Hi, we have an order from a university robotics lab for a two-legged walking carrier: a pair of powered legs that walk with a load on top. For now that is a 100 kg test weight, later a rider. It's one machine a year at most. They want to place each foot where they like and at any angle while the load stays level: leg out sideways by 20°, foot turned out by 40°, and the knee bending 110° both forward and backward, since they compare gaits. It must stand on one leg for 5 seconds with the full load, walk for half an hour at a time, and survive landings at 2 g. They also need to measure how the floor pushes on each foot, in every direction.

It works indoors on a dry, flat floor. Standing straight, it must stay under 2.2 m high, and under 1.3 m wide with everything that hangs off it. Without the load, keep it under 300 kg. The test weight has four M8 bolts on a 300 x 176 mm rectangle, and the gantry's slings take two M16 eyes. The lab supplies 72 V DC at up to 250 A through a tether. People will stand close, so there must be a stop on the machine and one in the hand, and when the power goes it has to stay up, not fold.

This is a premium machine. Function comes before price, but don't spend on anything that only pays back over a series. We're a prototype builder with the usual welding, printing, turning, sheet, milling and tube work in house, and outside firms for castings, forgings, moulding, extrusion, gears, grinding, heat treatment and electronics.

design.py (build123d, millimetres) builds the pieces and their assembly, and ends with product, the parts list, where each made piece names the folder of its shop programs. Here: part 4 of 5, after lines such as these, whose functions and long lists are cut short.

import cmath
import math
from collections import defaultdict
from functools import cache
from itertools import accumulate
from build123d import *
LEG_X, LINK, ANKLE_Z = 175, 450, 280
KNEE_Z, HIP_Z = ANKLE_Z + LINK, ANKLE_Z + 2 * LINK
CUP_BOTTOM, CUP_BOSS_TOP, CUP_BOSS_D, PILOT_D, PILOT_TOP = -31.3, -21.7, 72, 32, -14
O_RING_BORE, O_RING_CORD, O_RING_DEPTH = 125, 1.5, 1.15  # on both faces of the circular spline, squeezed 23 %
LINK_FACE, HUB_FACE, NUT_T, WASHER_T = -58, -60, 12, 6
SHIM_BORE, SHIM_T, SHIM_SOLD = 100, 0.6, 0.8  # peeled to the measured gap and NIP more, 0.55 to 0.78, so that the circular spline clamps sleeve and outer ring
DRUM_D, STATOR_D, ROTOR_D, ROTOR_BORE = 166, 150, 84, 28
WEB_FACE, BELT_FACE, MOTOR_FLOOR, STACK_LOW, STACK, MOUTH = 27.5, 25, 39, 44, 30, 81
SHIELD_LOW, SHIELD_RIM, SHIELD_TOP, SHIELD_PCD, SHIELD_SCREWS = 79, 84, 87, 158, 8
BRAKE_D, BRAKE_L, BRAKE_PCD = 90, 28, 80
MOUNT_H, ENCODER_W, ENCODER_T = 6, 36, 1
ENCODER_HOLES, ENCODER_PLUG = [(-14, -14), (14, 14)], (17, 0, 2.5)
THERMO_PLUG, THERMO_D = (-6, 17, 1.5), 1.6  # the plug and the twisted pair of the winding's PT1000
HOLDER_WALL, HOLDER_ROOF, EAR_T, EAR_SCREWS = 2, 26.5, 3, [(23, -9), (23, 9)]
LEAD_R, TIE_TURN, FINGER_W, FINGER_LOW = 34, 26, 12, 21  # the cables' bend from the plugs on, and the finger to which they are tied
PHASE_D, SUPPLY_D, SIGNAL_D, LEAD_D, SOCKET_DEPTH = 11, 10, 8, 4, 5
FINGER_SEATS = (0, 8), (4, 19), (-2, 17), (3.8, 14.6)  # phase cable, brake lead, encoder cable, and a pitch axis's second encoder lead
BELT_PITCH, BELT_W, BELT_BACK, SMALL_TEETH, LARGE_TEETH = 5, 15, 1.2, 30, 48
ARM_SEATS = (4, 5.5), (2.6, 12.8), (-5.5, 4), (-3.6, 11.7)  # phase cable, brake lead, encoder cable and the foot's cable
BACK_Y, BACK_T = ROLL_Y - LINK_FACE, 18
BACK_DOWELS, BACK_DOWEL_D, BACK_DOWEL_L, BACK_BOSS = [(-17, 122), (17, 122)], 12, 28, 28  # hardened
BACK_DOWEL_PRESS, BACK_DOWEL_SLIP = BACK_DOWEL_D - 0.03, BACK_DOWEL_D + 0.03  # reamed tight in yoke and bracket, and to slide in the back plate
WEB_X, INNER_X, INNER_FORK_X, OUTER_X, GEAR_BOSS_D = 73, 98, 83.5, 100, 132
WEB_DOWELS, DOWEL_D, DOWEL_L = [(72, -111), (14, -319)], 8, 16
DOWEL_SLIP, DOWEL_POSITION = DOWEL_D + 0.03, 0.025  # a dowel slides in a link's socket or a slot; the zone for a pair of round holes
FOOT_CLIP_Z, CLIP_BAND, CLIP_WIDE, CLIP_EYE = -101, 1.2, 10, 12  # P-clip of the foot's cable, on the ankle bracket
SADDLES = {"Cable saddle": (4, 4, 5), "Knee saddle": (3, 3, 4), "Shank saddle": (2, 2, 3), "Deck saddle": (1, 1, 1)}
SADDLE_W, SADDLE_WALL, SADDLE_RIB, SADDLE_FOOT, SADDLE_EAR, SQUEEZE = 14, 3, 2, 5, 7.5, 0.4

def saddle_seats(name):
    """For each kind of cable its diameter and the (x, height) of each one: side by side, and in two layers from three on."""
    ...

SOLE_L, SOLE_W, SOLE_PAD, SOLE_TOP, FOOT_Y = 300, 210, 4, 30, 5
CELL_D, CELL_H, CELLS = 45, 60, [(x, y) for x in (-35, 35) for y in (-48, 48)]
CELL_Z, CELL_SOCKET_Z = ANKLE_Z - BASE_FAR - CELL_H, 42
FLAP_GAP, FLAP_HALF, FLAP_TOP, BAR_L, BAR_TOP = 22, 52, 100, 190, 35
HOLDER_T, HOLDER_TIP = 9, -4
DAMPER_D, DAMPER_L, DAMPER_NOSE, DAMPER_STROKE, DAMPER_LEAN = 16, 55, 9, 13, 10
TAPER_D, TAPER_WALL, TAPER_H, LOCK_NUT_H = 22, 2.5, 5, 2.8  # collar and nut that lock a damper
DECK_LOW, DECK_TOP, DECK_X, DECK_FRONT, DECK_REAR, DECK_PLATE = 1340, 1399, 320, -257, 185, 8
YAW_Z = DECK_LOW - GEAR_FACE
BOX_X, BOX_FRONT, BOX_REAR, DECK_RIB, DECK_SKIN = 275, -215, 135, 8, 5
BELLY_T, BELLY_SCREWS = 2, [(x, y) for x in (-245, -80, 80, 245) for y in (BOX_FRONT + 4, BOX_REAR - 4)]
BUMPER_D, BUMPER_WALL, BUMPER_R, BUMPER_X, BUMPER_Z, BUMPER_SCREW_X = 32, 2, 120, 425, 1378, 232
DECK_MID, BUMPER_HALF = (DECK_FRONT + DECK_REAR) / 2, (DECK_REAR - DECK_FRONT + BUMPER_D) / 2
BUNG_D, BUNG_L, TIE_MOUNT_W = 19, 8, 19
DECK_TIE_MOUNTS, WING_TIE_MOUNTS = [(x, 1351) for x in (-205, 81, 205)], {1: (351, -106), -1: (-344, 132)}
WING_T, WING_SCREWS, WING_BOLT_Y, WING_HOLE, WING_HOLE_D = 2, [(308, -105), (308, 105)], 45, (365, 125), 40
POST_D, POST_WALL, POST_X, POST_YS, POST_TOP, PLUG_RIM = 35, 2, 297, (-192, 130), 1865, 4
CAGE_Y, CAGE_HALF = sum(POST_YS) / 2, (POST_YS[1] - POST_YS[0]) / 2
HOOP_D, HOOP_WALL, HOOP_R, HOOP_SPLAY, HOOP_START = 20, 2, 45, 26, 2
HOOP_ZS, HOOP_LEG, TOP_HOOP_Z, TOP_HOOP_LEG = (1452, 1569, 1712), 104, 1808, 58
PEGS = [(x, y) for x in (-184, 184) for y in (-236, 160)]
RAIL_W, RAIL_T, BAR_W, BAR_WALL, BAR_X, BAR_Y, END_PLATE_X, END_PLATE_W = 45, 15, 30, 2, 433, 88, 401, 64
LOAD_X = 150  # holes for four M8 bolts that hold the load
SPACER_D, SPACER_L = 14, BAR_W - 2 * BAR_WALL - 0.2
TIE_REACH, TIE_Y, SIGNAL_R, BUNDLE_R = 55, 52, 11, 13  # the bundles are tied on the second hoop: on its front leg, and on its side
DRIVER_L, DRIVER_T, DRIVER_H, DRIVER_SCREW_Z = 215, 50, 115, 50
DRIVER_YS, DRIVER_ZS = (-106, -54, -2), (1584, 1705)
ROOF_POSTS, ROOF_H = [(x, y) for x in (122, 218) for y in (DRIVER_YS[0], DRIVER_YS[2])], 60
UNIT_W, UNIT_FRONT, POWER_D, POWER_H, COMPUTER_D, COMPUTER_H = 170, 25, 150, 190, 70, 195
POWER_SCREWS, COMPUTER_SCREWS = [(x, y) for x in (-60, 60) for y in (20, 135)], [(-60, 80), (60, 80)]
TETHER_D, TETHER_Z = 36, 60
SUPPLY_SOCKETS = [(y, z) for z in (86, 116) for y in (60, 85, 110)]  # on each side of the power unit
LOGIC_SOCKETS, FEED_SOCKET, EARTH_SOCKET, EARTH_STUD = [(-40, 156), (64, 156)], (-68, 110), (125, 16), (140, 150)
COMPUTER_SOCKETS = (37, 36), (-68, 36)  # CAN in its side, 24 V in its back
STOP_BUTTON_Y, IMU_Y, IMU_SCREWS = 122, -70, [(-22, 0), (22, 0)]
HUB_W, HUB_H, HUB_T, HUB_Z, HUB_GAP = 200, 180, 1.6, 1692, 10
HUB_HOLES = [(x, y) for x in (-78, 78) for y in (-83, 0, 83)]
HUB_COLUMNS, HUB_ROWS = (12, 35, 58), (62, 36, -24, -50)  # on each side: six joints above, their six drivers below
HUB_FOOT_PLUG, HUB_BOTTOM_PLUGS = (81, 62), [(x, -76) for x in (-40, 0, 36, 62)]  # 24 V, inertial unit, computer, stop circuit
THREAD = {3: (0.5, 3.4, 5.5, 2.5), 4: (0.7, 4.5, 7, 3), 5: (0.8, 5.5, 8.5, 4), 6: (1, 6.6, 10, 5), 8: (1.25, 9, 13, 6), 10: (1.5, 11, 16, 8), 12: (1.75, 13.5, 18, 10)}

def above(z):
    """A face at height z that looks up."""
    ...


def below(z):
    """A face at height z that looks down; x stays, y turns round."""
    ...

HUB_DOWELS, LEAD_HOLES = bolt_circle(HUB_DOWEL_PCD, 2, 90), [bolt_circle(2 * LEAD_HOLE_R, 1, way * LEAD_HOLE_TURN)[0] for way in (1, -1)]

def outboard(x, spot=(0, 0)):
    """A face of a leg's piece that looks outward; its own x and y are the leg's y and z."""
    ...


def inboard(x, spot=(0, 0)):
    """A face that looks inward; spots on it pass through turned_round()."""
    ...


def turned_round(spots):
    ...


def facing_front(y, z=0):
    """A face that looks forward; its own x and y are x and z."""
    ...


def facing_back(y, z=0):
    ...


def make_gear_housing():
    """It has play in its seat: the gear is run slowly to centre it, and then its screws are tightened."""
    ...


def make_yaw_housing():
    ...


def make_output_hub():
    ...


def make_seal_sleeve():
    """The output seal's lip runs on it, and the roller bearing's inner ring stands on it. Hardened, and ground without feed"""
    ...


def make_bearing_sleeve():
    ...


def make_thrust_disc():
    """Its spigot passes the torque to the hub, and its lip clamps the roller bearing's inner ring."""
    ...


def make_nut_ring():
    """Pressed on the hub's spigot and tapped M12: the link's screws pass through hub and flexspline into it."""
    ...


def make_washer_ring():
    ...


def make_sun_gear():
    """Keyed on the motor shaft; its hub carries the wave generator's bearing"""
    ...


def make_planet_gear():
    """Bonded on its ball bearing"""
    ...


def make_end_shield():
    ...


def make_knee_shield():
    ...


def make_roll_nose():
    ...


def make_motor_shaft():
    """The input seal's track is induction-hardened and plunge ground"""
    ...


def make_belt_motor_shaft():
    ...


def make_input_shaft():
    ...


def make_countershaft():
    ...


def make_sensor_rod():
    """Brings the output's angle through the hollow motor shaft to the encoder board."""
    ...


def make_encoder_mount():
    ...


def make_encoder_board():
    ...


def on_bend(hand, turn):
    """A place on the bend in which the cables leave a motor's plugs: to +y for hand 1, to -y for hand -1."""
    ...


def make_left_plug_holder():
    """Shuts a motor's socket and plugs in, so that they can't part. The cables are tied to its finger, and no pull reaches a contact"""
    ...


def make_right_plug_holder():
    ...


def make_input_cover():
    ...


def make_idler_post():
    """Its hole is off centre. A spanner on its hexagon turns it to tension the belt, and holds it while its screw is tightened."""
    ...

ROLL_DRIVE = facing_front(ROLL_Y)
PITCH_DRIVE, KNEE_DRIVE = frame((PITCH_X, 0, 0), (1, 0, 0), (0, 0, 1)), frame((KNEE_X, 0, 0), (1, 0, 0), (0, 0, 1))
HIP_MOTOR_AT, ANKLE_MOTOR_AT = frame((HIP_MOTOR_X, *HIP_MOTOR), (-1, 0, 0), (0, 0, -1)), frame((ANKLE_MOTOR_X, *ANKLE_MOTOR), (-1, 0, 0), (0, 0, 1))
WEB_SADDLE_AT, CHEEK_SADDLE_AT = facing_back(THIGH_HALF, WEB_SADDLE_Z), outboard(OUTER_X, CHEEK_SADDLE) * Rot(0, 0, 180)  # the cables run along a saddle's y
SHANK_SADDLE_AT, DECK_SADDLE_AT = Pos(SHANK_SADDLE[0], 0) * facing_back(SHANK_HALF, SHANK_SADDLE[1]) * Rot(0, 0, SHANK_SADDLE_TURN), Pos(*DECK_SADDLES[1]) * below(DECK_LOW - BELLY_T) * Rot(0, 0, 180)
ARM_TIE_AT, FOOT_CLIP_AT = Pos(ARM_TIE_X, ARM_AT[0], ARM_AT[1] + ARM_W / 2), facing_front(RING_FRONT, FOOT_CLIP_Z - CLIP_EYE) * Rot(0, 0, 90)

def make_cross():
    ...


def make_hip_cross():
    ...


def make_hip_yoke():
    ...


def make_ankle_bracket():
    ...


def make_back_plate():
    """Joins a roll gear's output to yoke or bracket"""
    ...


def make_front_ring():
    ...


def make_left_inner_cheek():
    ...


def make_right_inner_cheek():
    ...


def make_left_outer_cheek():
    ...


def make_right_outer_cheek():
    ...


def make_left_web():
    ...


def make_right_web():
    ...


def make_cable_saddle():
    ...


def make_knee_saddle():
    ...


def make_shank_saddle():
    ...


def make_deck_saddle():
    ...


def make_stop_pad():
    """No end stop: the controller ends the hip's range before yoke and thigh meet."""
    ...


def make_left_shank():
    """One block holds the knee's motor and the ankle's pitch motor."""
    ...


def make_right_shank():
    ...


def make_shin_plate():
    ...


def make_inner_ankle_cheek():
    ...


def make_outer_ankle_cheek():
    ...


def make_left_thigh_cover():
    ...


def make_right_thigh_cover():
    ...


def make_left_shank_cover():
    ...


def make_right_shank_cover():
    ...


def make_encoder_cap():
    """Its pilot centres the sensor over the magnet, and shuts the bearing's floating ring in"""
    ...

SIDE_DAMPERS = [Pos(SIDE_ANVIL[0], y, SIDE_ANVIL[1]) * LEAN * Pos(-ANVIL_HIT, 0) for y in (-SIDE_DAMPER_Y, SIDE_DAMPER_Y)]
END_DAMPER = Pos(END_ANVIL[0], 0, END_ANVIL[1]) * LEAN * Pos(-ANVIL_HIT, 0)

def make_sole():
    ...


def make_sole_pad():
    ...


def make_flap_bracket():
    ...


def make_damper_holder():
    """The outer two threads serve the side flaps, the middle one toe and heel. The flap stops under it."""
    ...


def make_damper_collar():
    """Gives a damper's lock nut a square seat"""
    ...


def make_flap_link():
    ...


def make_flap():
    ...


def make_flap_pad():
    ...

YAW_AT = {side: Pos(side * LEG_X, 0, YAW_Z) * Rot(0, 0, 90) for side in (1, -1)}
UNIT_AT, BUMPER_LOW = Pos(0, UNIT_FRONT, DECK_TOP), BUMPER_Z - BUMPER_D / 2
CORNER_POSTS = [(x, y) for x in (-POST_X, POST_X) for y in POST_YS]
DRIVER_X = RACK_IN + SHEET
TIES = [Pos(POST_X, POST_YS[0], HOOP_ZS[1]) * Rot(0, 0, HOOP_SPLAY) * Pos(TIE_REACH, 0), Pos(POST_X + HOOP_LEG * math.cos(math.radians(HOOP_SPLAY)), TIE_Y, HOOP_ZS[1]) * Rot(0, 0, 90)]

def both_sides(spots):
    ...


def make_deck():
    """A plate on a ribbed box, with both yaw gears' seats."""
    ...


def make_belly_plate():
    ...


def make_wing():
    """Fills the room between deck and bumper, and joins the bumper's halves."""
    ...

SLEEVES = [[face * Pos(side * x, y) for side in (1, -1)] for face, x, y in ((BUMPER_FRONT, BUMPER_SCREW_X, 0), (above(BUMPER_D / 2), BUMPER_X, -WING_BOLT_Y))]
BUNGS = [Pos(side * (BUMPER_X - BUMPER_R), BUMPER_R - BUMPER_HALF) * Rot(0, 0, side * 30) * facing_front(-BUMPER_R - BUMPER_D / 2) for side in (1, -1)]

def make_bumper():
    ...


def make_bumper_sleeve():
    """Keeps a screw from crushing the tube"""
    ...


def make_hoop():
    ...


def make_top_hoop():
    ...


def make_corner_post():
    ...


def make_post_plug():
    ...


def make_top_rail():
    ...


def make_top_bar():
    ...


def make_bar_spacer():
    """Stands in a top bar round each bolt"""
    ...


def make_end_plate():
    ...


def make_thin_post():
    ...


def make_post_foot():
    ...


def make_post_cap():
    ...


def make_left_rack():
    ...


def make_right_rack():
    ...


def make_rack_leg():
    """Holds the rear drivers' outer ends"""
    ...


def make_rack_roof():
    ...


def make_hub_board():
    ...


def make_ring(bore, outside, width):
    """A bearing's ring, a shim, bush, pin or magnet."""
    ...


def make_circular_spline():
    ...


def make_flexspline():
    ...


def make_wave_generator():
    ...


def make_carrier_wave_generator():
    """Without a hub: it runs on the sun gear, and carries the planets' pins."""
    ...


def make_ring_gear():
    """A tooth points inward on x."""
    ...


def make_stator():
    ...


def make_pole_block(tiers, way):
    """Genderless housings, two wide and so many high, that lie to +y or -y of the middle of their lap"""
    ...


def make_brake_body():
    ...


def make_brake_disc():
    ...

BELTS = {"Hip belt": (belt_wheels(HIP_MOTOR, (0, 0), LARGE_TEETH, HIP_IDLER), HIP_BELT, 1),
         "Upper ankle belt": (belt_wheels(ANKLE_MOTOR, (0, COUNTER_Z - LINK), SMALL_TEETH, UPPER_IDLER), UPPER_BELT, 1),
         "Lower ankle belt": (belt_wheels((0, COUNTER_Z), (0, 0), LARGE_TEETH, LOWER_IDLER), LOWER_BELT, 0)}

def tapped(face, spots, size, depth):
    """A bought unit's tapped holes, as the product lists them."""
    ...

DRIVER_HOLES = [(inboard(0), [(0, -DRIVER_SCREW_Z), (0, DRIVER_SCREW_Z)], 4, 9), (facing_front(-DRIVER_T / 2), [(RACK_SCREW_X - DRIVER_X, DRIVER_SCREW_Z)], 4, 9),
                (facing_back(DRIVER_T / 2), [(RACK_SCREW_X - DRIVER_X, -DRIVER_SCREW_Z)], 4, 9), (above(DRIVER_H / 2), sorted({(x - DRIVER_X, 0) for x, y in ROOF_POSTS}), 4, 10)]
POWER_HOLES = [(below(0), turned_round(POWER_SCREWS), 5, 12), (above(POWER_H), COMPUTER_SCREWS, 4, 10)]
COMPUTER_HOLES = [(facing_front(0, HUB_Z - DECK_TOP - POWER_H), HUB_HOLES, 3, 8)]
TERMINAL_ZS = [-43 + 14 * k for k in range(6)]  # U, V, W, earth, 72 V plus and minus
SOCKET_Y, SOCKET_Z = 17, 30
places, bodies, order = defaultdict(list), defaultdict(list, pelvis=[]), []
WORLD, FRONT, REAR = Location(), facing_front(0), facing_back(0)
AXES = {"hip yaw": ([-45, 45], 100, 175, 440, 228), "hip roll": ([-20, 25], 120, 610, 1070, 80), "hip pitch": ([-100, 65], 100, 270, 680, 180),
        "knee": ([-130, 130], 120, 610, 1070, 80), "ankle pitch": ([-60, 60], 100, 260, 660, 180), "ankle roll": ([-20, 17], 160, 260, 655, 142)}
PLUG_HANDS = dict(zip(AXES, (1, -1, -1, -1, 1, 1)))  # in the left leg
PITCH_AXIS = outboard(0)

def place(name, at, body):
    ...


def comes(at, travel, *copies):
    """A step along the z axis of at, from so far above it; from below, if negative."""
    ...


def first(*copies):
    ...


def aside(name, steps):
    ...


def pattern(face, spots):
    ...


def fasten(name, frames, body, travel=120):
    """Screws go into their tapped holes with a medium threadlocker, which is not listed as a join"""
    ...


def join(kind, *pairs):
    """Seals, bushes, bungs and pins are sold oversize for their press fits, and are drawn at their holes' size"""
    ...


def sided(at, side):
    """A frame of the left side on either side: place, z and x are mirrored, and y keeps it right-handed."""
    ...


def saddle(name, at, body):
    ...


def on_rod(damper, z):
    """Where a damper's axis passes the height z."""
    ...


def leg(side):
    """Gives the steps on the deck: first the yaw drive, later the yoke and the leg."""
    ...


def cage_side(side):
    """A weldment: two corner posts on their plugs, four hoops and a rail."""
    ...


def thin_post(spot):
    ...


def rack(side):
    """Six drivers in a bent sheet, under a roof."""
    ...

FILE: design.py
def bumper(at):
    """Half of the bumper, with its sleeves welded in."""
    half = place("Bumper", at, "pelvis")
    steps = [fasten("Bumper sleeve", [at * spot for spot in pair], "pelvis", 40) for pair in SLEEVES]
    join("weld", *[(sleeve, half) for step in steps for sleeve in step["put"]])
    bungs = [fasten("Bumper bung", [at * spot * above(-BUNG_L)], "pelvis", 20) for spot in BUNGS]
    join("press", *[(step["put"][0], half) for step in bungs])
    return aside(half.lower(), [first(half), *steps, *bungs])


def top_bar(y):
    """Its spacers slide in from the ends; those for the load's bolts are bonded."""
    def spacers(x):
        return [comes(sided(PITCH_AXIS, side), BAR_X - x + SPACER_D, place("Bar spacer", at * Pos(side * x, 0, BAR_WALL - BAR_W / 2), "pelvis")) for side in (1, -1)]

    at = Pos(0, CAGE_Y + y, POST_TOP + RAIL_T + BAR_W / 2)
    bar, inner = place("Top bar", at, "pelvis"), spacers(LOAD_X)
    join("glue", *[(step["put"][0], bar) for step in inner])
    return [comes(WORLD, 40, bar), *inner, *spacers(POST_X), *spacers(END_PLATE_X)]


def tie_mounts(frames, base):
    step = fasten("Tie mount", frames, "pelvis", 20)
    join("glue", *[(mount, base) for mount in step["put"]])
    return step


def wing(side):
    at = sided(Pos(0, DECK_MID, BUMPER_LOW - WING_T), side)
    plate, grommet = place("Wing", at, "pelvis"), place("Grommet", at * Pos(WING_HOLE[0], -side * WING_HOLE[1], WING_T), "pelvis")
    join("snap", (grommet, plate))
    return comes(WORLD, -40, aside(plate.lower(), [first(plate), comes(WORLD, 10, grommet), tie_mounts([Pos(*WING_TIE_MOUNTS[side]) * below(BUMPER_LOW - WING_T)], plate)]))


def cable_ties(side):
    """They carry the hanging loops, so that plugs and terminals don't."""
    hoop = next(f"Hoop-{k + 1}" for k, at in enumerate(places["Hoop"]) if at.position.Z == HOOP_ZS[1] and at.position.X * side > 0)
    ties = [place(name, sided(at, side), "pelvis") for name, at in zip(("Cable tie", "Long cable tie"), TIES)]
    join("tie", *[(tie, hoop) for tie in ties])
    return {"put": ties, "in_place": "tied"}


def electronics():
    """Power unit, tether socket, stop button, computer and hub board, in one stack."""
    top, face = UNIT_AT * above(POWER_H), facing_front(UNIT_FRONT, HUB_Z)
    return aside("electronics", [first(place("Power unit", UNIT_AT, "pelvis")), fasten("Tether socket", [UNIT_AT * facing_back(POWER_D, TETHER_Z)], "pelvis", 30), comes(WORLD, 40, place("Computer", top, "pelvis")),
                                 fasten("Screw M4x12", pattern(top * above(3), COMPUTER_SCREWS), "pelvis", 220), comes(WORLD, 220, place("Stop button", top * Pos(0, STOP_BUTTON_Y), "pelvis")),
                                 fasten("Board standoff", pattern(face, HUB_HOLES), "pelvis", 30), comes(FRONT, 30, place("Hub board", face * above(HUB_GAP), "pelvis")),
                                 fasten("Screw M3x6", pattern(face * above(HUB_GAP + HUB_T), HUB_HOLES), "pelvis", 30)])


def bolted(bolt, nut, top, low, spots):
    return [fasten(bolt, pattern(above(top), spots), "pelvis", 60), fasten(nut, pattern(below(low), turned_round(spots)), "pelvis", 30)]


def robot():
    def put(name, at, travel):
        return comes(WORLD, travel, place(name, at, "pelvis"))

    def from_below(name, z, spots):
        return fasten(name, pattern(below(z), turned_round(spots)), "pelvis", 90)

    steps, plate, bars = [first(place("Deck", WORLD, "pelvis"))], DECK_TOP - DECK_PLATE, POST_TOP + RAIL_T
    legs = [leg(side) for side in (1, -1)]
    unit_screws = [(x, UNIT_FRONT + y) for x, y in POWER_SCREWS]
    steps += [*legs[0][0], *legs[1][0], put("Inertial unit", Pos(0, IMU_Y, DECK_TOP), 40), fasten("Screw M4x12", pattern(Pos(0, IMU_Y, DECK_TOP + 4), IMU_SCREWS), "pelvis"), *rack(1), *rack(-1),
              comes(WORLD, 460, electronics()), from_below("Screw M5x16", DECK_TOP - DECK_SKIN, unit_screws[::2]), from_below("Screw M5x16", plate, unit_screws[1::2])]
    steps += [put("Earth lug", Pos(*EARTH_STUD, DECK_TOP), 20), fasten("Screw M6x8", [Pos(*EARTH_STUD, DECK_TOP + 1.2)], "pelvis"), tie_mounts(pattern(facing_front(BOX_FRONT), DECK_TIE_MOUNTS), "Deck-1")]
    steps += [comes(sided(PITCH_AXIS, side), 140, cage_side(side)) for side in (1, -1)] + [comes(WORLD, 480, thin_post(spot)) for spot in PEGS]
    steps += [from_below("Screw M12x35", plate, CORNER_POSTS), from_below("Screw M10x30", plate, PEGS)]
    steps += top_bar(-BAR_Y) + top_bar(BAR_Y) + [put("End plate", Pos(x, CAGE_Y, POST_TOP), -20) for x in (-END_PLATE_X, END_PLATE_X)]
    steps += bolted("Bolt M8x60", "Nut M8", bars + BAR_W, POST_TOP, both_sides([(x, CAGE_Y + y) for x in (POST_X, END_PLATE_X) for y in (-BAR_Y, BAR_Y)]))
    steps += bolted("Bolt M16x40", "Nut M16", bars, POST_TOP, both_sides([(END_PLATE_X, CAGE_Y)]))
    for at in (Pos(0, DECK_MID, BUMPER_Z) * Rot(0, 0, turn) for turn in (0, 180)):
        steps += [comes(at * FRONT, 280, bumper(at)), fasten("Screw M6x45", [at * spot for spot in SLEEVES[0]], "pelvis")]
    steps += [wing(side) for side in (1, -1)]
    steps += [from_below("Screw M6x12", BUMPER_LOW - WING_T, both_sides([(x, DECK_MID + y) for x, y in WING_SCREWS]))]
    steps += bolted("Screw M6x45", "Nut M6", BUMPER_LOW + BUMPER_D, BUMPER_LOW - WING_T, both_sides([(BUMPER_X, DECK_MID + y) for y in (-WING_BOLT_Y, WING_BOLT_Y)]))
    steps += [put("Belly plate", above(DECK_LOW - BELLY_T), -40), from_below("Button screw M4x10", DECK_LOW - BELLY_T, BELLY_SCREWS)]
    steps += [step for side in (1, -1) for step in saddle("Deck saddle", sided(DECK_SADDLE_AT, side), "pelvis")]
    order.extend(steps + legs[0][1] + legs[1][1] + [cable_ties(side) for side in (1, -1)])


# What each piece is made of, or bought as.
def made(material, finish, *names):
    return {name: {"folder": name.lower().replace(" ", "_"), "material": material, "finish": finish} for name in names}


def unit(bought, parts, **more):
    """A bought unit; each part is a name with its material, finish and grams."""
    return {name: {"bought": bought, "material": material, "finish": finish, "grams": grams, **more} for name, (material, finish, grams) in parts.items()}


def single(name, bought, material, finish, grams, **more):
    return unit(bought, {name: (material, finish, grams)}, **more)


def rings(name, bought, inner, outer):
    return unit(bought, {f"{name} inner ring": ("bearing steel", "bright steel", inner), f"{name} outer ring": ("bearing steel", "bright steel", outer)})


def thread(male, size, pitch, start, end):
    return {"male": male, "d": size, "pitch": pitch, "from": start, "to": end}


def threads_of(holes):
    return [entry for face in holes for entry in tapped(*face)]

def piece_list():
    pieces = {
        **made("aluminium 7075-T6", "aluminium", "Yaw housing", "Gear housing", "Output hub", "Bearing sleeve", "End shield", "Knee shield", "Roll nose", "Input cover", "Idler post", "Cross", "Hip cross", "Hip yoke",
               "Ankle bracket", "Back plate", "Front ring", "Left inner cheek", "Right inner cheek", "Left outer cheek", "Right outer cheek", "Left web", "Right web", "Left shank", "Right shank", "Inner ankle cheek",
               "Outer ankle cheek", "Sole", "Flap bracket", "Damper holder", "Flap link", "Flap"),
        **made("aluminium 6061-T6", "aluminium", "Deck", "Corner post", "Post plug", "Top rail", "Top bar", "End plate", "Encoder mount", "Shin plate", "Bumper sleeve", "Bar spacer", "Damper collar"),
        **made("aluminium 6061-T4", "aluminium", "Bumper", "Hoop", "Top hoop"),
        **made("aluminium 5052-H32", "aluminium", "Belly plate", "Wing", "Left rack", "Right rack", "Rack leg", "Rack roof"),
        **made("alloy steel 42CrMo4", "steel", "Thrust disc", "Nut ring", "Washer ring", "Seal sleeve", "Motor shaft", "Belt motor shaft", "Input shaft", "Countershaft"),
        **made("case-hardening steel 16MnCr5", "steel", "Sun gear", "Planet gear"),
        **made("stainless steel 304", "stainless steel", "Thin post", "Post foot", "Post cap", "Sensor rod"),
        **made("PA12", "#242426 plastic", "Left thigh cover", "Right thigh cover", "Left shank cover", "Right shank cover", "Encoder cap", "Left plug holder", "Right plug holder", *SADDLES),
        **made("FR4", "green", "Hub board", "Encoder board"),
        **made("phenolic laminate", "#4a2c1a plastic", "Stop pad"),
        **made("rubber", "black rubber", "Sole pad"),
        **made("rubber", "#8088a0 rubber", "Flap pad"),
        **unit("frameless torque motor 150 x 30, 72 V, 1200 W, 4800 rpm, 6.3 N m at 40 A, PT1000 in the winding", {"Motor stator": ("laminated steel and copper", "copper", 2620), "Motor rotor": ("steel with neodymium magnets", "nickel", 1103)}),
        **unit("spring-applied brake 90 x 28, 8 N m, 24 V 20 W", {"Brake body": ("steel", "blackened steel", 760), "Brake disc": ("steel with friction linings", "dark grey paint", 90)}),
        **unit("spring-applied brake 90 x 28, 3 N m, 24 V 20 W", {"Light brake body": ("steel", "blackened steel", 760), "Light brake disc": ("steel with friction linings", "dark grey paint", 90)}),
        **rings("Crossed roller bearing", "crossed roller bearing RB8016, 80 x 120 x 16, 42 kN", 298, 402),
        **rings("Input bearing", "double row ball bearing 3805, 25 x 37 x 10, sealed", 12, 22),
        **rings("Support bearing", "thin section bearing 120 x 136 x 8, radial, sealed", 62, 74),
        **rings("Trunnion bearing", "ball bearing 6911, 55 x 80 x 13, sealed, C0 14 kN", 82, 103),
        **rings("Idler roller", "idler roller with ball bearing 20 x 32 x 16, sealed", 18, 26),
        **rings("Carrier bearing", "ball bearing 6806, 30 x 42 x 7, sealed", 9, 15),
        **{f"{name} {ring} ring": {"bought": f"BEARING {size}"} for name, size in (("Motor bearing", 6805), ("Countershaft bearing", 6005), ("Planet bearing", 686)) for ring in ("inner", "outer")},
        "O-ring": {"bought": f"ORING {O_RING_BORE}x{O_RING_CORD}", "material": "rubber NBR", "finish": "black rubber"},
        "Dowel": {"bought": "ISO2338 8x16"}, "Countersunk screw": {"bought": "ISO10642 M4x10"}, "Tapping screw": {"bought": "TAPPING 2.9x9.5"},
        **single("Output seal", "rotary shaft seal 90 x 110 x 5, nbr", "rubber", "black rubber", 22),
        **single("Input seal", "rotary shaft seal 25 x 32 x 4, nbr", "rubber", "black rubber", 2),
        **single("Rod bush", "wrapped composite bush 6 x 8 x 6", "steel backed bronze with PTFE", "bronze", 1),
        **single("Back dowel", "hardened dowel pin ISO 8734 A, 12 m6 x 28", "hardened steel", "bright steel", 24.7),
        **single("Planet pin", "hardened dowel pin ISO 8734 A, 6 m6 x 20", "hardened steel", "bright steel", 4.4),
        **single("Stator pin", "slotted spring pin ISO 8752, 3 x 10", "spring steel", "blackened steel", 0.35),
        **single("Ring gear", "internal gear, module 1, 80 teeth, 106 x 8, four counterbores for M4, nitrided", "alloy steel 42CrMo4", "blackened steel", 220),
        **single("Code ring", "magnetic code ring 12 x 24 x 4, sintered N35, 4 pole pairs, magnetised axially, on an aluminium hub for a 19 shaft", "neodymium and aluminium", "nickel", 15),
        **single("Rod magnet", "encoder magnet 6 x 3, N42, magnetised across its diameter, in an aluminium cap for a 6 shaft", "neodymium and aluminium", "nickel", 1),
        **single("Motor socket", "power connector block, 2 x 3 keyed Powerpole housings with right-angle contacts, 45 A: three phases, earth and the brake's pair", "PC with tinned copper contacts", "black plastic", 17),
        **single("Phase plug", "power connector block, 2 x 2 keyed Powerpole housings with crimp contacts for 6 mm2, 45 A", "PC with tinned copper contacts", "black plastic", 11),
        **single("Brake plug", "power connector block, 2 x 1 Powerpole housings, keyed otherwise than the phases, with crimp contacts for 0.75 mm2, 15 A", "PC with tinned copper contacts", "black plastic", 5),
        **single("Earth lug", "toothed ring lug M6 for 10 mm2", "tinned copper", "nickel", 4),
        **single("Tie mount", "self-adhesive cable tie mount 19 x 19", "pa66", "black plastic", 1),
        **single("Bumper bung", "ribbed blanking plug for a 19 hole", "LDPE", "black plastic", 1.5),
        **single("Magnet", "encoder magnet 6 x 3, N42, magnetised across its diameter", "neodymium", "nickel", 0.6),
        **single("Shim", f"laminated shim ring 100 x 120 x {SHIM_SOLD} in leaves of 0.025, steel, peeled to measure", "steel", "bright steel", 17),
        **single("Lock nut", "hex lock nut M16x1.5, 19 across flats, 2.8 high", "brass", "nickel", 3.1, threads=[thread(False, DAMPER_D, 1.5, [0, 0, 0], [0, 0, LOCK_NUT_H])]),
        **single("Grommet", "rubber grommet for a 40 mm hole, 40 x 32, 2 mm panel", "rubber", "black rubber", 6.93, flexible=True),
        **single("Cable tie", "black nylon cable tie, 4.8 wide and 200 long, 220 N, drawn tight round hoop and bundle", "pa66", "black plastic", 1.45),
        **single("Long cable tie", "black nylon cable tie, 4.8 wide and 250 long, 220 N, drawn tight round hoop and bundle", "pa66", "black plastic", 1.8),
        **single("Motor tie", "black nylon cable tie, 3.6 wide and 140 long, 180 N, drawn tight round a plug holder's finger and its cables", "pa66", "black plastic", 0.5),
        **single("Arm tie", "black nylon cable tie, 3.6 wide and 200 long, 180 N, drawn tight round the cover's arm and the ankle's four cables", "pa66", "black plastic", 0.6),
        **single("Cable clip", "nylon P-clip 8 mm, 10 wide, M4, black", "pa6", "black plastic", 0.75, flexible=True),
        **single("Key", "parallel key DIN6885 A 6 x 6 x 12, steel C45", "steel C45", "steel", 3),
        **single("Circlip", "shaft circlip DIN 471 19 x 1.2, groove 18 x 1.3", "spring steel", "blackened steel", 1.3, flexible=True),
        **single("Small pulley", "timing pulley HTD 5M, 30 teeth, 15 mm belt, bore 19, keyway, one flange", "aluminium 6061", "aluminium", 70),
        **single("Large pulley", "timing pulley HTD 5M, 48 teeth, 15 mm belt, bore 19, keyway", "aluminium 6061", "aluminium", 170),
        **unit("hydraulic shock absorber M16 x 1.5, stroke 13, with return spring and nylon button", {"Damper body": ("steel", "#6a625a paint", 62), "Damper rod": ("steel", "chrome", 8)}),
        **single("Load cell", "three-axis load cell 45 x 60, 20 kN, safe to 30 kN, with locating pins, CAN amplifier 24 V and two sockets", "aluminium", "stainless steel", 230, threads=threads_of([(above(CELL_H), [(0, 0)], 8, 15), (below(0), [(0, 0)], 8, 15)])),
        **unit("servo driver 215 x 115 x 50, 72 V 40 A, CAN, two-channel safe torque off with safe brake output", {"Driver": ("aluminium", "#26262c paint", 1379), "Driver lugs": ("copper in PVC sleeves", "#a8202a plastic", 30)}),
        **single("Power unit", "power distribution unit 72 V 250 A with fuses, safety relay, two contactors, precharge, brake shunt and 24 V converter", "aluminium", "#26262c paint", 3040,
                 threads=threads_of(POWER_HOLES) + [thread(False, 22, 1.5, [0, STOP_BUTTON_Y, POWER_H], [0, STOP_BUTTON_Y, POWER_H - 15]),
                                                    thread(False, TETHER_D, 1.5, [0, POWER_D, TETHER_Z], [0, POWER_D - 16, TETHER_Z])]),
        **single("Tether socket", "panel power socket, two poles, earth and four pilot pins, 72 V 250 A, M36 fixing", "aluminium with silvered copper pins", "#26262c paint", 160,
                 threads=[thread(True, TETHER_D, 1.5, [0, 0, -14], [0, 0, -0.5])]),
        **single("Stop button", "emergency stop mushroom button, M22 fixing, twist release, two NC contacts", "PA6", "red plastic", 60, threads=[thread(True, 22, 1.5, [0, 0, -13], [0, 0, -0.5])]),
        **single("Computer", "fanless control computer 24 V 40 W, four CAN channels", "aluminium", "#26262c paint", 1600, threads=threads_of(COMPUTER_HOLES)),
        **single("Inertial unit", "inertial measurement unit, three gyros and accelerometers, CAN, 24 V", "aluminium", "#26262c paint", 70),
        **single("Pivot screw", "shoulder screw 8 x 16, M6, ISO 7379, 12.9", "alloy steel 12.9", "zinc steel", 13.5, threads=[thread(True, 6, 1, [0, 0, -2.6], [0, 0, -11])])}
    for name, size, length, grams in (("Board standoff", 3, HUB_GAP, 2), ("Roof standoff", 4, ROOF_H, 21)):
        pitch = THREAD[size][0]
        pieces |= single(name, f"male-female hexagon standoff M{size} x {length} + {2 * size}, brass", "brass", "nickel", grams,
                         threads=[thread(True, size, pitch, [0, 0, 0], [0, 0, -2 * size]), thread(False, size, pitch, [0, 0, length], [0, 0, length - 2 * size - 1])])
    for ratio, rating, wave in ((100, "353 N m", 690), (160, "402 N m", 690),
                                (120, "high torque, 523 N m, 806 on average, 1070 peak, wave generator bored for a bearing and three pins", 580)):
        pieces |= unit(f"strain wave reducer, cup component set 45, {ratio} to 1, {rating}", {f"Circular spline {ratio}": ("cast iron", "grey steel", 1150), f"Flexspline {ratio}": ("alloy steel", "bright steel", 460),
                                                                                            f"Wave generator {ratio}": ("bearing steel", "bright steel", wave)})
    for name, (wheels, length, keyed) in BELTS.items():
        pieces |= single(name, f"high-power timing belt round-tooth 5 mm, carbon cord, 600 N working pull, 15 wide, endless, {length} long, {length // BELT_PITCH} teeth", "rubber", "black rubber", round(length / 20), flexible=True)
    for name in places:
        kind, _, size = name.rpartition(" ")
        if standard := {"Screw": "ISO4762", "Button screw": "ISO7380", "Bolt": "ISO4017", "Nut": "ISO7040"}.get(kind if size[0] == "M" else ""):
            pieces[name] = {"bought": f"{standard} {size}", "finish": "stainless steel" if kind == "Button screw" else "zinc steel"}
    for size in ("M6x90", "M12x30", "M12x40", "M12x60"):
        pieces[f"Screw {size}"] |= {"material": "alloy steel 12.9", "finish": "blackened steel"}
    pieces["Sensor rod"]["threads"] = [thread(True, 4, 0.7, [0, 0, PILOT_TOP - 1.5], [0, 0, PILOT_TOP - 7])]
    pieces["Output hub"]["threads"] = tapped(above(PILOT_TOP), [(0, 0)], 4, 8.5)
    pieces["Damper body"]["threads"] = [thread(True, DAMPER_D, 1.5, [0, 0, DAMPER_NOSE], [0, 0, DAMPER_NOSE + DAMPER_L])]
    pieces["Driver"]["threads"] = threads_of(DRIVER_HOLES)
    pieces["Damper holder"]["threads"] = [thread(False, DAMPER_D, 1.5, *[list(on_rod(at, z).position) for z in (FLAP_TOP, FLAP_TOP + HOLDER_T)]) for at in (*SIDE_DAMPERS, END_DAMPER)]
    for name in ("Brake body", "Light brake body"):
        pieces[name]["threads"] = tapped(above(BRAKE_L), ENCODER_HOLES + EAR_SCREWS, 3, 8)
    return pieces


def tolerances():
    """The dowels of hubs and back plates carry load, so both stand in round holes. Each pair is reamed in one set-up, from the probed pilot or face, and checked on the measuring machine."""
    def holes(face, spots, diameter):
        return [{"at": [round(v, 3) for v in (at * above(-2)).position], "d": diameter, "position": DOWEL_POSITION} for at in pattern(face, spots)]

    def socket(at):
        return holes(at * above(HUB_FACE), HUB_DOWELS, DOWEL_SLIP)

    knee, back = Pos(0, 0, -LINK) * KNEE_DRIVE, facing_back(BACK_Y)
    close = {"Output hub": holes(below(HUB_FACE), HUB_DOWELS, DOWEL_D), "Left inner cheek": socket(knee), "Right inner cheek": socket(sided(knee, -1)),
             "Back plate": socket(ROLL_DRIVE) + holes(facing_front(BACK_Y), BACK_DOWELS, BACK_DOWEL_SLIP), "Ankle bracket": holes(back, BACK_DOWELS, BACK_DOWEL_PRESS),
             "Hip yoke": socket(above(YAW_Z - HIP_Z) * Rot(0, 0, 90)) + holes(back, turned_round(BACK_DOWELS), BACK_DOWEL_PRESS)}
    return {name: {"general": "ISO 2768-mK", "features": features} for name, features in close.items()}


def stance(hand, swing=0, bend=0, lean=0, turn=0):
    """A leg with its sole level: swung forward, bent at the knee, leant outward and turned out."""
    angles = turn, lean, -swing - bend / 2, bend, swing - bend / 2, -lean
    return {f"{hand} {axis}": angle for axis, angle in zip(AXES, angles)}


def stride(lifted, standing):
    """One step: the weight goes over the standing foot, and the other lifts, reaches out and lands."""
    return [{"move": stance(lifted, 10, 84, 8, 10) | stance(standing, 0, 20, -6), "seconds": 1.8},
            {"move": stance(lifted, 20, 36, 12, 30) | stance(standing, -14, 24, -4, -16), "seconds": 1.5},
            {"move": stance(lifted, 0, 16) | stance(standing, 0, 16), "seconds": 0.9}]


# Cables, laid out for the left side.
BLUE, PALE, BLACK, GREEN = "#3c466e rubber", "#d8d6d0 plastic", "black rubber", "#4c9a3c plastic"


def way(**links):
    return [(link, Vector(spot), None) for link, spots in links.items() for spot in spots]


def stretch(link, at, *spots, axis=None):
    """Points in the frame at. In a socket, saddle or tie the cable has that axis."""
    return [(link, (at * Pos(*spot)).position, axis and (at * Pos(*axis)).position - at.position) for spot in spots]


def headings(route):
    """At each point, along its axis, or along the circle through it and its neighbours."""
    runs = [b[1] - a[1] for a, b in zip(route, route[1:])]
    free = [before / before.dot(before) + after / after.dot(after) for before, after in zip(runs[:1] + runs, runs + runs[-1:])]
    return [(heading if axis is None else axis * axis.dot(heading)).normalized() for (link, spot, axis), heading in zip(route, free)]


def strand(trunk, seat, radius, twist=0):
    """One cable of a bundle: so far from the trunk's middle, at the angle seat, which turns on by twist from point to point."""
    across, route = Vector(0.6, 0.8, 0), []
    for k, ((link, spot, axis), heading) in enumerate(zip(trunk, headings(trunk))):
        across = (across - heading * across.dot(heading)).normalized()
        route.append((link, spot + across.rotate(Axis((0, 0, 0), heading), seat + k * twist) * radius, axis))
    return route


def plug(link, face, spot):
    """A cable's last stretch, straight into a socket."""
    return stretch(link, face, (*spot, 1), (*spot, -SOCKET_DEPTH), axis=(0, 0, 1))


def gripped(link, at, seat):
    """A cable's stretch through a saddle, clip or tie."""
    return stretch(link, at, *[(seat[0], way * SADDLE_W / 2, seat[1]) for way in (-1, 1)], axis=(0, 1, 0))


def wound(trunk, start, end, turns=0):
    """One cable of a bundle, which winds round its trunk from the point start, beside the trunk's second point, to the point end, beside its last but one."""
    axes = [(a[1] - middle[1], b[1] - middle[1]) for middle, a, b in zip(trunk, strand(trunk, 0, 1), strand(trunk, 90, 1))]
    first_seat, last_seat = (complex(*[(point[1] - trunk[k][1]).dot(axis) for axis in axes[k]]) for k, point in ((1, start), (-2, end)))
    run = [0, *accumulate((b[1] - a[1]).length for a, b in zip(trunk[1:-2], trunk[2:-1]))]
    twist, route = cmath.phase(last_seat * first_seat.conjugate()) + turns * math.tau, []
    for (link, spot, axis), (across, over), length in zip(trunk[2:-2], axes[2:], run[1:]):
        share = length / run[-1]
        seat = cmath.rect(min(abs(first_seat) * (1 - share) + abs(last_seat) * share, BUNDLE_R - LEAD_D / 2), cmath.phase(first_seat) + twist * share)
        route.append((link, spot + across * seat.real + over * seat.imag, axis))
    return route


def leads(link, at, hand):
    """The last stretches to a motor, under its tie: phase cable and brake lead into their plugs, and the encoder cables to where their jackets end."""
    def bend(seat, *turns):
        return [point for turn in turns for point in stretch(link, at * above(SHIELD_TOP + BRAKE_L) * on_bend(hand, turn), (seat[0], 0, seat[1]), axis=(0, 1, 0))]

    phase, brake, *encoders = FINGER_SEATS
    return [bend(seat, TIE_TURN, 0) for seat in (phase, brake)] + [bend(seat, TIE_TURN - 4) for seat in encoders]


def tails(link, at, hand, boards):
    """The short wires from a motor's socket to winding and brake, and the four cores of each encoder board's cable to the plug on the motor's board."""
    def spots(*points, axis=None):
        return stretch(link, at, *[(x, hand * y, z) for x, y, z in points], axis=axis)

    lid, hole, (x, _, height) = SHIELD_TOP + BRAKE_L, LEAD_HOLES[1], ENCODER_PLUG
    board = lid + MOUNT_H + ENCODER_T + height
    cores = [end + spots((*bow, lid + 14 + pin / 2), (26.5, 11, lid + 9 + pin)) + spots((x, 1.25 * pin, board), axis=(1, 0, 0))
             for end, bow in zip(leads(link, at, hand)[2:2 + boards], ((31, 13), (34.5, 14.5))) for pin in (-1.5, -0.5, 0.5, 1.5)]
    return [(9.5, PALE, spots((*hole, lid), (*hole, SHIELD_TOP), (*hole, STACK_LOW + STACK + 4))), (2, BLACK, spots((43, -20, lid), (43, -20, lid - 3), (40.9, -19, lid - 14))),
            *[(0.8, BLACK, route) for route in cores]]


def thermo_pair(link, at, side):
    """From the winding's PT1000 through a lead hole and round the brake to the encoder board, which is the same in both legs"""
    def spots(*points, axis=None):
        return stretch(link, at, *[(x, side * y, z) for x, y, z in points], axis=axis)

    lid, hole, (*mouth, height) = SHIELD_TOP + BRAKE_L, LEAD_HOLES[0], THERMO_PLUG
    return (spots((*hole, STACK_LOW + STACK + 4), (*hole, SHIELD_TOP), axis=(0, 0, 1)) + spots((35, 33, lid - 13), (24, 42, lid - 4), (11, 44, lid + 2), (-2, 34, lid + 6))
            + spots((*mouth, lid + MOUNT_H + ENCODER_T + height), axis=(0, 1, 0)))


HIP, KNEE, ANKLE = (Pos(LEG_X, 0, z) for z in (HIP_Z, KNEE_Z, ANKLE_Z))
MOTORS = [("pelvis", YAW_AT[1]), ("hip_cross", HIP * ROLL_DRIVE), ("thigh", HIP * HIP_MOTOR_AT), ("shank", KNEE * KNEE_DRIVE), ("shank", KNEE * ANKLE_MOTOR_AT), ("ankle_cross", ANKLE * ROLL_DRIVE)]

# The grips down the leg, each with its seats for phase cables, brake leads and signal cables. After each, the cables in the first seats leave for their motor.
GRIPS = [(link, at, [seats for d, seats in saddle_seats(name)]) for link, at, name in
         (("thigh", HIP * WEB_SADDLE_AT, "Cable saddle"), ("thigh", HIP * CHEEK_SADDLE_AT, "Knee saddle"), ("shank", KNEE * SHANK_SADDLE_AT, "Shank saddle"))]
GRIPS.append(("shank", ANKLE * ARM_TIE_AT * Rot(0, 0, 180), [[(-x, height) for x, height in seats] for seats in (ARM_SEATS[:1], ARM_SEATS[1:2], ARM_SEATS[2:])]))


def middle(grip, kind):
    link, at, groups = grip
    return gripped(link, at, [sum(values) / len(values) for values in zip(*groups[kind])])


def trunks(side):
    """The middle lines of the power bundle and of the signal bundle: from the cage to the first grip, and from grip to grip. They keep out of the fold of the knee."""
    front_tie, rear_tie = (stretch("pelvis", at, (0, 0, HOOP_D / 2 + bundle)) for at, bundle in zip(TIES, (SIGNAL_R, BUNDLE_R)))
    loop = [(478, 5, 1180), (508, -11, 1040), (489, 50, 995)] if side > 0 else [(531, 150, 1180), (577, 182, 1032), (515, 175, 987)]  # the left one hangs further forward
    power = [way(pelvis=[(382, 24, 1603)]) + rear_tie + way(pelvis=[(431, 91, 1584), (485, 132, 1376)], hip_cross=loop, thigh=[(440, 131, 1055), (370, 127, 1112), (255, 151, 1120), (182, 125, 1106)]),
             way(thigh=[(181, 110, 979), (235, 108, 952), (286, 88, 918), (298, 64, 884)]),
             way(thigh=[(321, 51, 765), (348, 50, 757), (406, 54, 739)], shank=[(444, 62, 668), (395, 71, 590), (321, 73, 559), (249, 95, 521), (204, 102, 485)]),
             way(shank=[(156, 104, 374), (195, 113, 337), (334, 121, 312), (400, 46, 268)])]
    signal = [way(pelvis=[(51, -118, 1532), (120, -167, 1448), (206, -165, 1490), (273, -155, 1571)]) + front_tie
              + way(pelvis=[(420, -196, 1560), (454, -200, 1370)], hip_cross=[(487, -171, 1123), (493, -79, 987)], thigh=[(452, 14, 1039), (385, 86, 1084), (276, 120, 1095), (218, 112, 1094)]),
              way(thigh=[(211, 105, 991), (271, 104, 978), (322, 81, 945), (321, 37, 887)]),
              way(thigh=[(315, 15, 773), (411, 5, 774)], shank=[(477, 35, 660), (405, 51, 562), (325, 57, 529), (262, 89, 492), (235, 105, 472)]),
              way(shank=[(199, 104, 362), (239, 105, 344), (330, 98, 316), (385, 40, 260)])]
    return [[(middle(GRIPS[k - 1], kind) if k else []) + run + middle(GRIPS[k], kind) for k, run in enumerate(runs)] for kind, runs in ((0, power), (2, signal))]


def down_leg(runs, kind, axis, start):
    """The cable of that kind for the axis of that number, from its stretch start at the cage through every grip above its motor."""
    route = start
    for k, (run, (link, at, groups)) in enumerate(zip(runs[:axis - 1], GRIPS)):
        grip = gripped(link, at, groups[kind][axis - 2 - k])
        route = route + wound(run, route[-1], grip[0], turns=kind < 2 and k == 0) + grip
    return route


def side_cables(side):
    """Diameter, finish and route of each cable on one side."""
    ends = [leads(*motor, hand) for motor, hand in zip(MOTORS, PLUG_HANDS.values())]
    bays = [(DRIVER_YS[row], DRIVER_ZS[shelf]) for row, shelf in ((2, 0), (0, 0), (1, 0), (0, 1), (1, 1), (2, 1))]
    plugs = [(x, HUB_Z + z) for z in HUB_ROWS for x in HUB_COLUMNS]

    def from_hub(x, z):
        reach = 38 + (z - HUB_Z + 80) / 4
        return stretch("pelvis", Pos(x, 6, z), (0, 0), axis=(0, 1, 0)) + way(pelvis=[(x, 3 - reach, z - reach)])

    def from_socket(bay, y):
        return stretch("pelvis", Pos(DRIVER_X + DRIVER_L, bay[0] + y, bay[1] + SOCKET_Z), (-12, 0), (-3, 0), axis=(1, 0, 0))

    def from_lug(bay, z, d, slope):
        """A quarter circle, to the rear and upward at that slope."""
        at = Pos(DRIVER_X + DRIVER_L + 22, bay[0], bay[1] + z) * Rot(slope, 0, 0)
        return stretch("pelvis", at, (0, 0), axis=(1, 0, 0)) + stretch("pelvis", at, (3 * d + 1, 3 * d + 1), axis=(0, 1, 0))

    power, signal = trunks(side)
    roll_power = way(pelvis=[(367, -125, 1460), (364, -148, 1402), (365, -157, 1345), (350, -185, 1265), (291, -235, 1255), (215, -282, 1308)])
    under_deck = [gripped("pelvis", DECK_SADDLE_AT, seats[0]) for d, seats in saddle_seats("Deck saddle")]

    # For each axis: phase cable, brake lead and encoder cable from their last grip to the motor. Those of the hip roll bow out over the yoke, with slack for the yaw axis.
    branches = [[way(pelvis=[(336, 78, 1509), (216, 105, 1479), (121, 178, 1445), (100, 236, 1380), (100, 223, 1182), (38, 208, 1097), (-26, 211, 1183), (40, 240, 1400), (103, 179, 1545), (95, 109, 1556), (101, 44, 1531), (120, 31, 1523)]),
                 way(pelvis=[(324, 70, 1581), (230, 58, 1572), (142, 75, 1571), (120, 46, 1545)]),
                 way(pelvis=[(76, -18, 1585), (94, 28, 1550), (117, 31, 1534)])],
                [way(pelvis=[(206, -161, 1318)], yoke=[(220, -149, 1306), (234, -132, 1267), (201, -118, 1230)], hip_cross=[(160, -114, 1215), (143, -112, 1201), (135, -108, 1154), (179, -102, 1133)]),
                 way(pelvis=[(189, -166, 1316)], yoke=[(230, -132, 1314), (232, -113, 1278), (191, -117, 1248)], hip_cross=[(147, -120, 1227), (120, -121, 1186), (133, -119, 1140), (175, -111, 1127)]),
                 way(pelvis=[(171, -158, 1317)], yoke=[(213, -125, 1307), (227, -119, 1283), (191, -124, 1233)], hip_cross=[(159, -125, 1217), (138, -121, 1184), (147, -115, 1154), (178, -109, 1140)])],
                [way(thigh=[(177, 89, 978), (195, 78, 968)]),
                 way(thigh=[(175, 89, 1002), (196, 55, 971)]),
                 way(thigh=[(199, 83, 988), (212, 43, 970)])],
                [way(thigh=[(321, 80, 766), (358, 94, 759)], shank=[(429, 72, 720), (366, 44, 667), (307, 54, 715)]),
                 way(thigh=[(309, 46, 786), (347, 50, 779)], shank=[(379, 40, 741), (353, 38, 709), (309, 49, 728)]),
                 way(thigh=[(334, 35, 774), (373, 26, 772)], shank=[(411, 12, 736), (365, 23, 697), (314, 43, 718)])],
                [way(shank=[(121, 91, 407), (78, 77, 421), (80, 53, 490), (108, 50, 539), (122, 29, 582)]),
                 way(shank=[(156, 88, 396), (102, 95, 404), (89, 79, 443), (98, 49, 501), (110, 35, 571)]),
                 way(shank=[(142, 116, 390), (114, 111, 401), (95, 78, 445), (98, 44, 496), (107, 29, 564)])],
                [way(ankle_cross=[(403, -111, 247), (374, -169, 224), (310, -175, 201), (242, -141, 207), (190, -120, 225), (146, -116, 246), (128, -114, 288), (149, -109, 322), (180, -102, 327)]),
                 way(ankle_cross=[(395, -108, 253), (368, -160, 232), (308, -172, 211), (237, -150, 218), (184, -133, 228), (141, -123, 245), (119, -120, 287), (144, -116, 329), (185, -108, 330)]),
                 way(ankle_cross=[(387, -110, 238), (364, -168, 205), (305, -182, 184), (240, -152, 199), (193, -129, 229), (154, -121, 252), (138, -119, 284), (154, -115, 316), (182, -109, 321)])]]
    found = [tail for motor, (axis, hand) in zip(MOTORS, PLUG_HANDS.items()) for tail in tails(*motor, hand, 2 if "pitch" in axis else 1)]
    for k, bay in enumerate(bays):
        phases, brake, encoder = from_lug(bay, TERMINAL_ZS[1], PHASE_D, (-40, -100, 55, -30, -55, -90)[k]), from_socket(bay, SOCKET_Y), from_hub(*plugs[k])
        if k == 1:
            phases += strand(roll_power, 0, 3, 60) + under_deck[0]
            brake += way(pelvis=[(360, bay[0] + 14, bay[1])]) + strand(roll_power, 180, 5, 60) + under_deck[1]
            encoder += way(pelvis=[(45, -115, 1503), (140, -188, 1422), (232, -171, 1419), (304, -150, 1452), (354, -157, 1418), (366, -170, 1359), (336, -206, 1312), (265, -264, 1316), (188, -264, 1330)]) + under_deck[2]
        else:
            brake += way(pelvis=[(358, bay[0] + (16 if k == 5 else 42), bay[1] + 22)])
        if k > 1:
            phases = down_leg(power, 0, k, phases + strand(power[0], 90 * k, 7.8)[:2])
            brake = down_leg(power, 1, k, brake + strand(power[0], 90 * k + 45, 10.6)[:2])
            encoder = down_leg(signal, 2, k, encoder + strand(signal[0], 72 * k, 6.8)[:2])
        finishes = BLACK if k in (1, 5) else PALE, PALE if 1 < k < 5 else BLACK, BLUE
        found += [(d, finish, start + branch + end) for d, finish, start, branch, end in zip((PHASE_D, LEAD_D, SIGNAL_D), finishes, (phases, brake, encoder), branches[k], ends[k])]
        to_drivers = strand(way(pelvis=[(35, -105, 1500), (110, -182, 1422), (215, -180, 1445), (290, -153, 1492), (345, -136, 1506)]), 60 * k, 7)
        to_supply = plug("pelvis", UNIT_AT * outboard(UNIT_W / 2), SUPPLY_SOCKETS[k])[::-1] + strand(way(pelvis=[(165, 110, 1518), (235, 95, 1540), (325, 72, 1545)]), 60 * k, SUPPLY_D)
        found += [(SIGNAL_D, BLUE, from_hub(*plugs[6 + k]) + to_drivers + way(pelvis=[(358, -122, 1572)] * (bay[1] > 1600) + [(360, bay[0] - 20, bay[1] + 2)]) + from_socket(bay, -SOCKET_Y)[::-1]),
                  (SUPPLY_D, BLACK, to_supply + way(pelvis=[(358, 62, 1600)] * (bay[1] > 1600)) + from_lug(bay, TERMINAL_ZS[4], SUPPLY_D, -45 if bay[1] > 1600 else -15)[::-1])]

    # The pitch axes' output boards join their motor's encoder cable under its tie; the foot's cable passes its clip and runs from load cell to load cell.
    for centre, link, end, spots in ((HIP, "thigh", ends[2][3], [(74, 82, 1151), (66, 62, 1060), (100, 45, 1011), (160, 51, 1000), (198, 51, 977)]),
                                     (ANKLE, "shank", ends[4][3], [(74, 79, 309), (69, 70, 380), (92, 45, 455), (106, 32, 520), (113, 30, 570)])):
        found.append((LEAD_D, BLACK, stretch(link, centre * inboard(-INNER_X), (ENCODER_PLUG[0], 0, 4), (28, 0, 5.5), (52, 0, 6)) + way(**{link: spots}) + end))
    cells, z = [Pos(LEG_X + x, FOOT_Y + y, CELL_Z) for x, y in CELLS], CELL_Z + CELL_SOCKET_Z
    fronts, rears = ([plug("foot", cell * face, (0, 0)) for cell in cells] for face in (facing_front(-CELL_D / 2, CELL_SOCKET_Z), facing_back(CELL_D / 2, CELL_SOCKET_Z)))
    found.append((SIGNAL_D, BLUE, down_leg(signal, 2, 6, from_hub(HUB_FOOT_PLUG[0], HUB_Z + HUB_FOOT_PLUG[1]) + strand(signal[0], 72, 6.8)[:2]) + way(ankle_cross=[(392, -120, 241), (362, -180, 197), (296, -179, 171)], foot=[(229, -129, 166)])
                  + gripped("foot", ANKLE * FOOT_CLIP_AT, (0, CLIP_BAND + SIGNAL_D / 2)) + way(foot=[(145, -113, 157), (135, -105, 140), (136, -89, 125)]) + fronts[0]))
    found += [(LEAD_D, BLACK, rears[k][::-1] + fronts[k + 1]) for k in (0, 2)] + [(LEAD_D, BLACK, rears[3][::-1] + way(foot=[(LEG_X, 102, z)]) + rears[1])]
    return found + [(THERMO_D, BLACK, thermo_pair(*motor, side)) for motor in MOTORS]


def harness():
    feed, gyro, data, stop = (stretch("pelvis", Pos(x, 6, HUB_Z + z), (0, 0), axis=(0, 1, 0)) for x, z in HUB_BOTTOM_PLUGS)
    top, earth = UNIT_AT * above(POWER_H), plug("pelvis", UNIT_AT * outboard(UNIT_W / 2), EARTH_SOCKET)
    middle = [start + way(pelvis=[(spot[0], -18, 1585)]) + plug("pelvis", UNIT_AT * FRONT, spot) for start, spot in zip((feed, stop), LOGIC_SOCKETS)]
    middle += [gyro + way(pelvis=[(0, -40, 1560), (0, IMU_Y, 1460)]) + plug("pelvis", Pos(0, IMU_Y, DECK_TOP + 24), (0, 0)),
               data + way(pelvis=[(62, -24, 1600), (87, 5, 1596), (105, 48, 1622)]) + plug("pelvis", top * outboard(UNIT_W / 2), COMPUTER_SOCKETS[0]),
               plug("pelvis", top, FEED_SOCKET)[::-1] + way(pelvis=[(FEED_SOCKET[0], 126, 1618)]) + plug("pelvis", top * facing_back(COMPUTER_D), turned_round(COMPUTER_SOCKETS)[1])]
    routes = [(1, LEAD_D, BLACK, route) for route in middle] + [(1, 6, GREEN, earth[::-1] + stretch("pelvis", Pos(*EARTH_STUD, DECK_TOP + 3.6), (-22, 0), axis=(1, 0, 0)))]
    routes += [(side, *cable) for side in (1, -1) for cable in side_cables(side)]

    def point(side, link, spot, axis, heading):
        body = link if link == "pelvis" else f"{'left' if side > 0 else 'right'} {link.replace('_', ' ')}"
        return [body, *[[round(side * v.X, 3), round(v.Y, 3), round(v.Z, 3)] for v in (spot, heading)]]

    return [{"d": d, "finish": finish, "through": [point(side, *stop, heading) for stop, heading in zip(route, headings(route))]} for side, d, finish, route in routes]


if __name__ == "__main__":
    robot()
    assembly = Compound(children=[
        *[at * make_deck() for at in places["Deck"]],  # Deck
        *[at * make_belly_plate() for at in places["Belly plate"]],  # Belly plate
        *[at * make_wing() for at in places["Wing"]],  # Wing
        *[at * make_bumper() for at in places["Bumper"]],  # Bumper
        *[at * make_bumper_sleeve() for at in places["Bumper sleeve"]],  # Bumper sleeve
        *[at * make_corner_post() for at in places["Corner post"]],  # Corner post
        *[at * make_post_plug() for at in places["Post plug"]],  # Post plug
        *[at * make_hoop() for at in places["Hoop"]],  # Hoop
        *[at * make_top_hoop() for at in places["Top hoop"]],  # Top hoop
        *[at * make_top_rail() for at in places["Top rail"]],  # Top rail
        *[at * make_top_bar() for at in places["Top bar"]],  # Top bar
        *[at * make_bar_spacer() for at in places["Bar spacer"]],  # Bar spacer
        *[at * make_end_plate() for at in places["End plate"]],  # End plate
        *[at * make_thin_post() for at in places["Thin post"]],  # Thin post
        *[at * make_post_foot() for at in places["Post foot"]],  # Post foot
        *[at * make_post_cap() for at in places["Post cap"]],  # Post cap
        *[at * make_left_rack() for at in places["Left rack"]],  # Left rack
        *[at * make_right_rack() for at in places["Right rack"]],  # Right rack
        *[at * make_rack_leg() for at in places["Rack leg"]],  # Rack leg
        *[at * make_rack_roof() for at in places["Rack roof"]],  # Rack roof

        *[at * make_hub_board() for at in places["Hub board"]],  # Hub board
        *[at * make_yaw_housing() for at in places["Yaw housing"]],  # Yaw housing
        *[at * make_gear_housing() for at in places["Gear housing"]],  # Gear housing
        *[at * make_output_hub() for at in places["Output hub"]],  # Output hub
        *[at * make_seal_sleeve() for at in places["Seal sleeve"]],  # Seal sleeve
        *[at * make_bearing_sleeve() for at in places["Bearing sleeve"]],  # Bearing sleeve
        *[at * make_thrust_disc() for at in places["Thrust disc"]],  # Thrust disc
        *[at * make_nut_ring() for at in places["Nut ring"]],  # Nut ring
        *[at * make_washer_ring() for at in places["Washer ring"]],  # Washer ring
        *[at * make_sun_gear() for at in places["Sun gear"]],  # Sun gear
        *[at * make_planet_gear() for at in places["Planet gear"]],  # Planet gear
        *[at * make_end_shield() for at in places["End shield"]],  # End shield
        *[at * make_knee_shield() for at in places["Knee shield"]],  # Knee shield
        *[at * make_roll_nose() for at in places["Roll nose"]],  # Roll nose
        *[at * make_motor_shaft() for at in places["Motor shaft"]],  # Motor shaft
        *[at * make_belt_motor_shaft() for at in places["Belt motor shaft"]],  # Belt motor shaft
        *[at * make_input_shaft() for at in places["Input shaft"]],  # Input shaft
        *[at * make_countershaft() for at in places["Countershaft"]],  # Countershaft
        *[at * make_sensor_rod() for at in places["Sensor rod"]],  # Sensor rod
        *[at * make_encoder_mount() for at in places["Encoder mount"]],  # Encoder mount
        *[at * make_encoder_board() for at in places["Encoder board"]],  # Encoder board
        *[at * make_left_plug_holder() for at in places["Left plug holder"]],  # Left plug holder
        *[at * make_right_plug_holder() for at in places["Right plug holder"]],  # Right plug holder
        *[at * make_input_cover() for at in places["Input cover"]],  # Input cover
        *[at * make_idler_post() for at in places["Idler post"]],  # Idler post
        *[at * make_cross() for at in places["Cross"]],  # Cross
        *[at * make_hip_cross() for at in places["Hip cross"]],  # Hip cross
        *[at * make_hip_yoke() for at in places["Hip yoke"]],  # Hip yoke
        *[at * make_ankle_bracket() for at in places["Ankle bracket"]],  # Ankle bracket
        *[at * make_back_plate() for at in places["Back plate"]],  # Back plate
        *[at * make_front_ring() for at in places["Front ring"]],  # Front ring
        *[at * make_left_inner_cheek() for at in places["Left inner cheek"]],  # Left inner cheek
        *[at * make_right_inner_cheek() for at in places["Right inner cheek"]],  # Right inner cheek
        *[at * make_left_outer_cheek() for at in places["Left outer cheek"]],  # Left outer cheek
        *[at * make_right_outer_cheek() for at in places["Right outer cheek"]],  # Right outer cheek
        *[at * make_left_web() for at in places["Left web"]],  # Left web
        *[at * make_right_web() for at in places["Right web"]],  # Right web
        *[at * make_cable_saddle() for at in places["Cable saddle"]],  # Cable saddle
        *[at * make_knee_saddle() for at in places["Knee saddle"]],  # Knee saddle
        *[at * make_shank_saddle() for at in places["Shank saddle"]],  # Shank saddle
        *[at * make_deck_saddle() for at in places["Deck saddle"]],  # Deck saddle
        *[at * make_stop_pad() for at in places["Stop pad"]],  # Stop pad
        *[at * make_left_shank() for at in places["Left shank"]],  # Left shank
        *[at * make_right_shank() for at in places["Right shank"]],  # Right shank
        *[at * make_shin_plate() for at in places["Shin plate"]],  # Shin plate
        *[at * make_inner_ankle_cheek() for at in places["Inner ankle cheek"]],  # Inner ankle cheek
        *[at * make_outer_ankle_cheek() for at in places["Outer ankle cheek"]],  # Outer ankle cheek
        *[at * make_left_thigh_cover() for at in places["Left thigh cover"]],  # Left thigh cover
        *[at * make_right_thigh_cover() for at in places["Right thigh cover"]],  # Right thigh cover
        *[at * make_left_shank_cover() for at in places["Left shank cover"]],  # Left shank cover
        *[at * make_right_shank_cover() for at in places["Right shank cover"]],  # Right shank cover
        *[at * make_encoder_cap() for at in places["Encoder cap"]],  # Encoder cap
        *[at * make_sole() for at in places["Sole"]],  # Sole
        *[at * make_sole_pad() for at in places["Sole pad"]],  # Sole pad
        *[at * make_flap_bracket() for at in places["Flap bracket"]],  # Flap bracket
        *[at * make_damper_holder() for at in places["Damper holder"]],  # Damper holder
        *[at * make_damper_collar() for at in places["Damper collar"]],  # Damper collar
        *[at * make_flap_link() for at in places["Flap link"]],  # Flap link
        *[at * make_flap() for at in places["Flap"]],  # Flap
        *[at * make_flap_pad() for at in places["Flap pad"]],  # Flap pad
        *[at * make_circular_spline() for at in places["Circular spline 100"]],  # Circular spline 100
        *[at * make_flexspline() for at in places["Flexspline 100"]],  # Flexspline 100
        *[at * make_wave_generator() for at in places["Wave generator 100"]],  # Wave generator 100
        *[at * make_circular_spline() for at in places["Circular spline 160"]],  # Circular spline 160
        *[at * make_flexspline() for at in places["Flexspline 160"]],  # Flexspline 160
        *[at * make_wave_generator() for at in places["Wave generator 160"]],  # Wave generator 160
        *[at * make_circular_spline() for at in places["Circular spline 120"]],  # Circular spline 120
        *[at * make_flexspline() for at in places["Flexspline 120"]],  # Flexspline 120
        *[at * make_carrier_wave_generator() for at in places["Wave generator 120"]],  # Wave generator 120
        *[at * make_ring_gear() for at in places["Ring gear"]],  # Ring gear
        *[at * make_stator() for at in places["Motor stator"]],  # Motor stator
        *[at * make_ring(ROTOR_BORE, ROTOR_D, STACK) for at in places["Motor rotor"]],  # Motor rotor
        *[at * make_brake_body() for at in places["Brake body"]],  # Brake body
        *[at * make_brake_disc() for at in places["Brake disc"]],  # Brake disc
        *[at * make_brake_body() for at in places["Light brake body"]],  # Light brake body
        *[at * make_brake_disc() for at in places["Light brake disc"]],  # Light brake disc
        *[at * make_pole_block(3, -1) for at in places["Motor socket"]],  # Motor socket
        *[at * make_pole_block(2, 1) for at in places["Phase plug"]],  # Phase plug
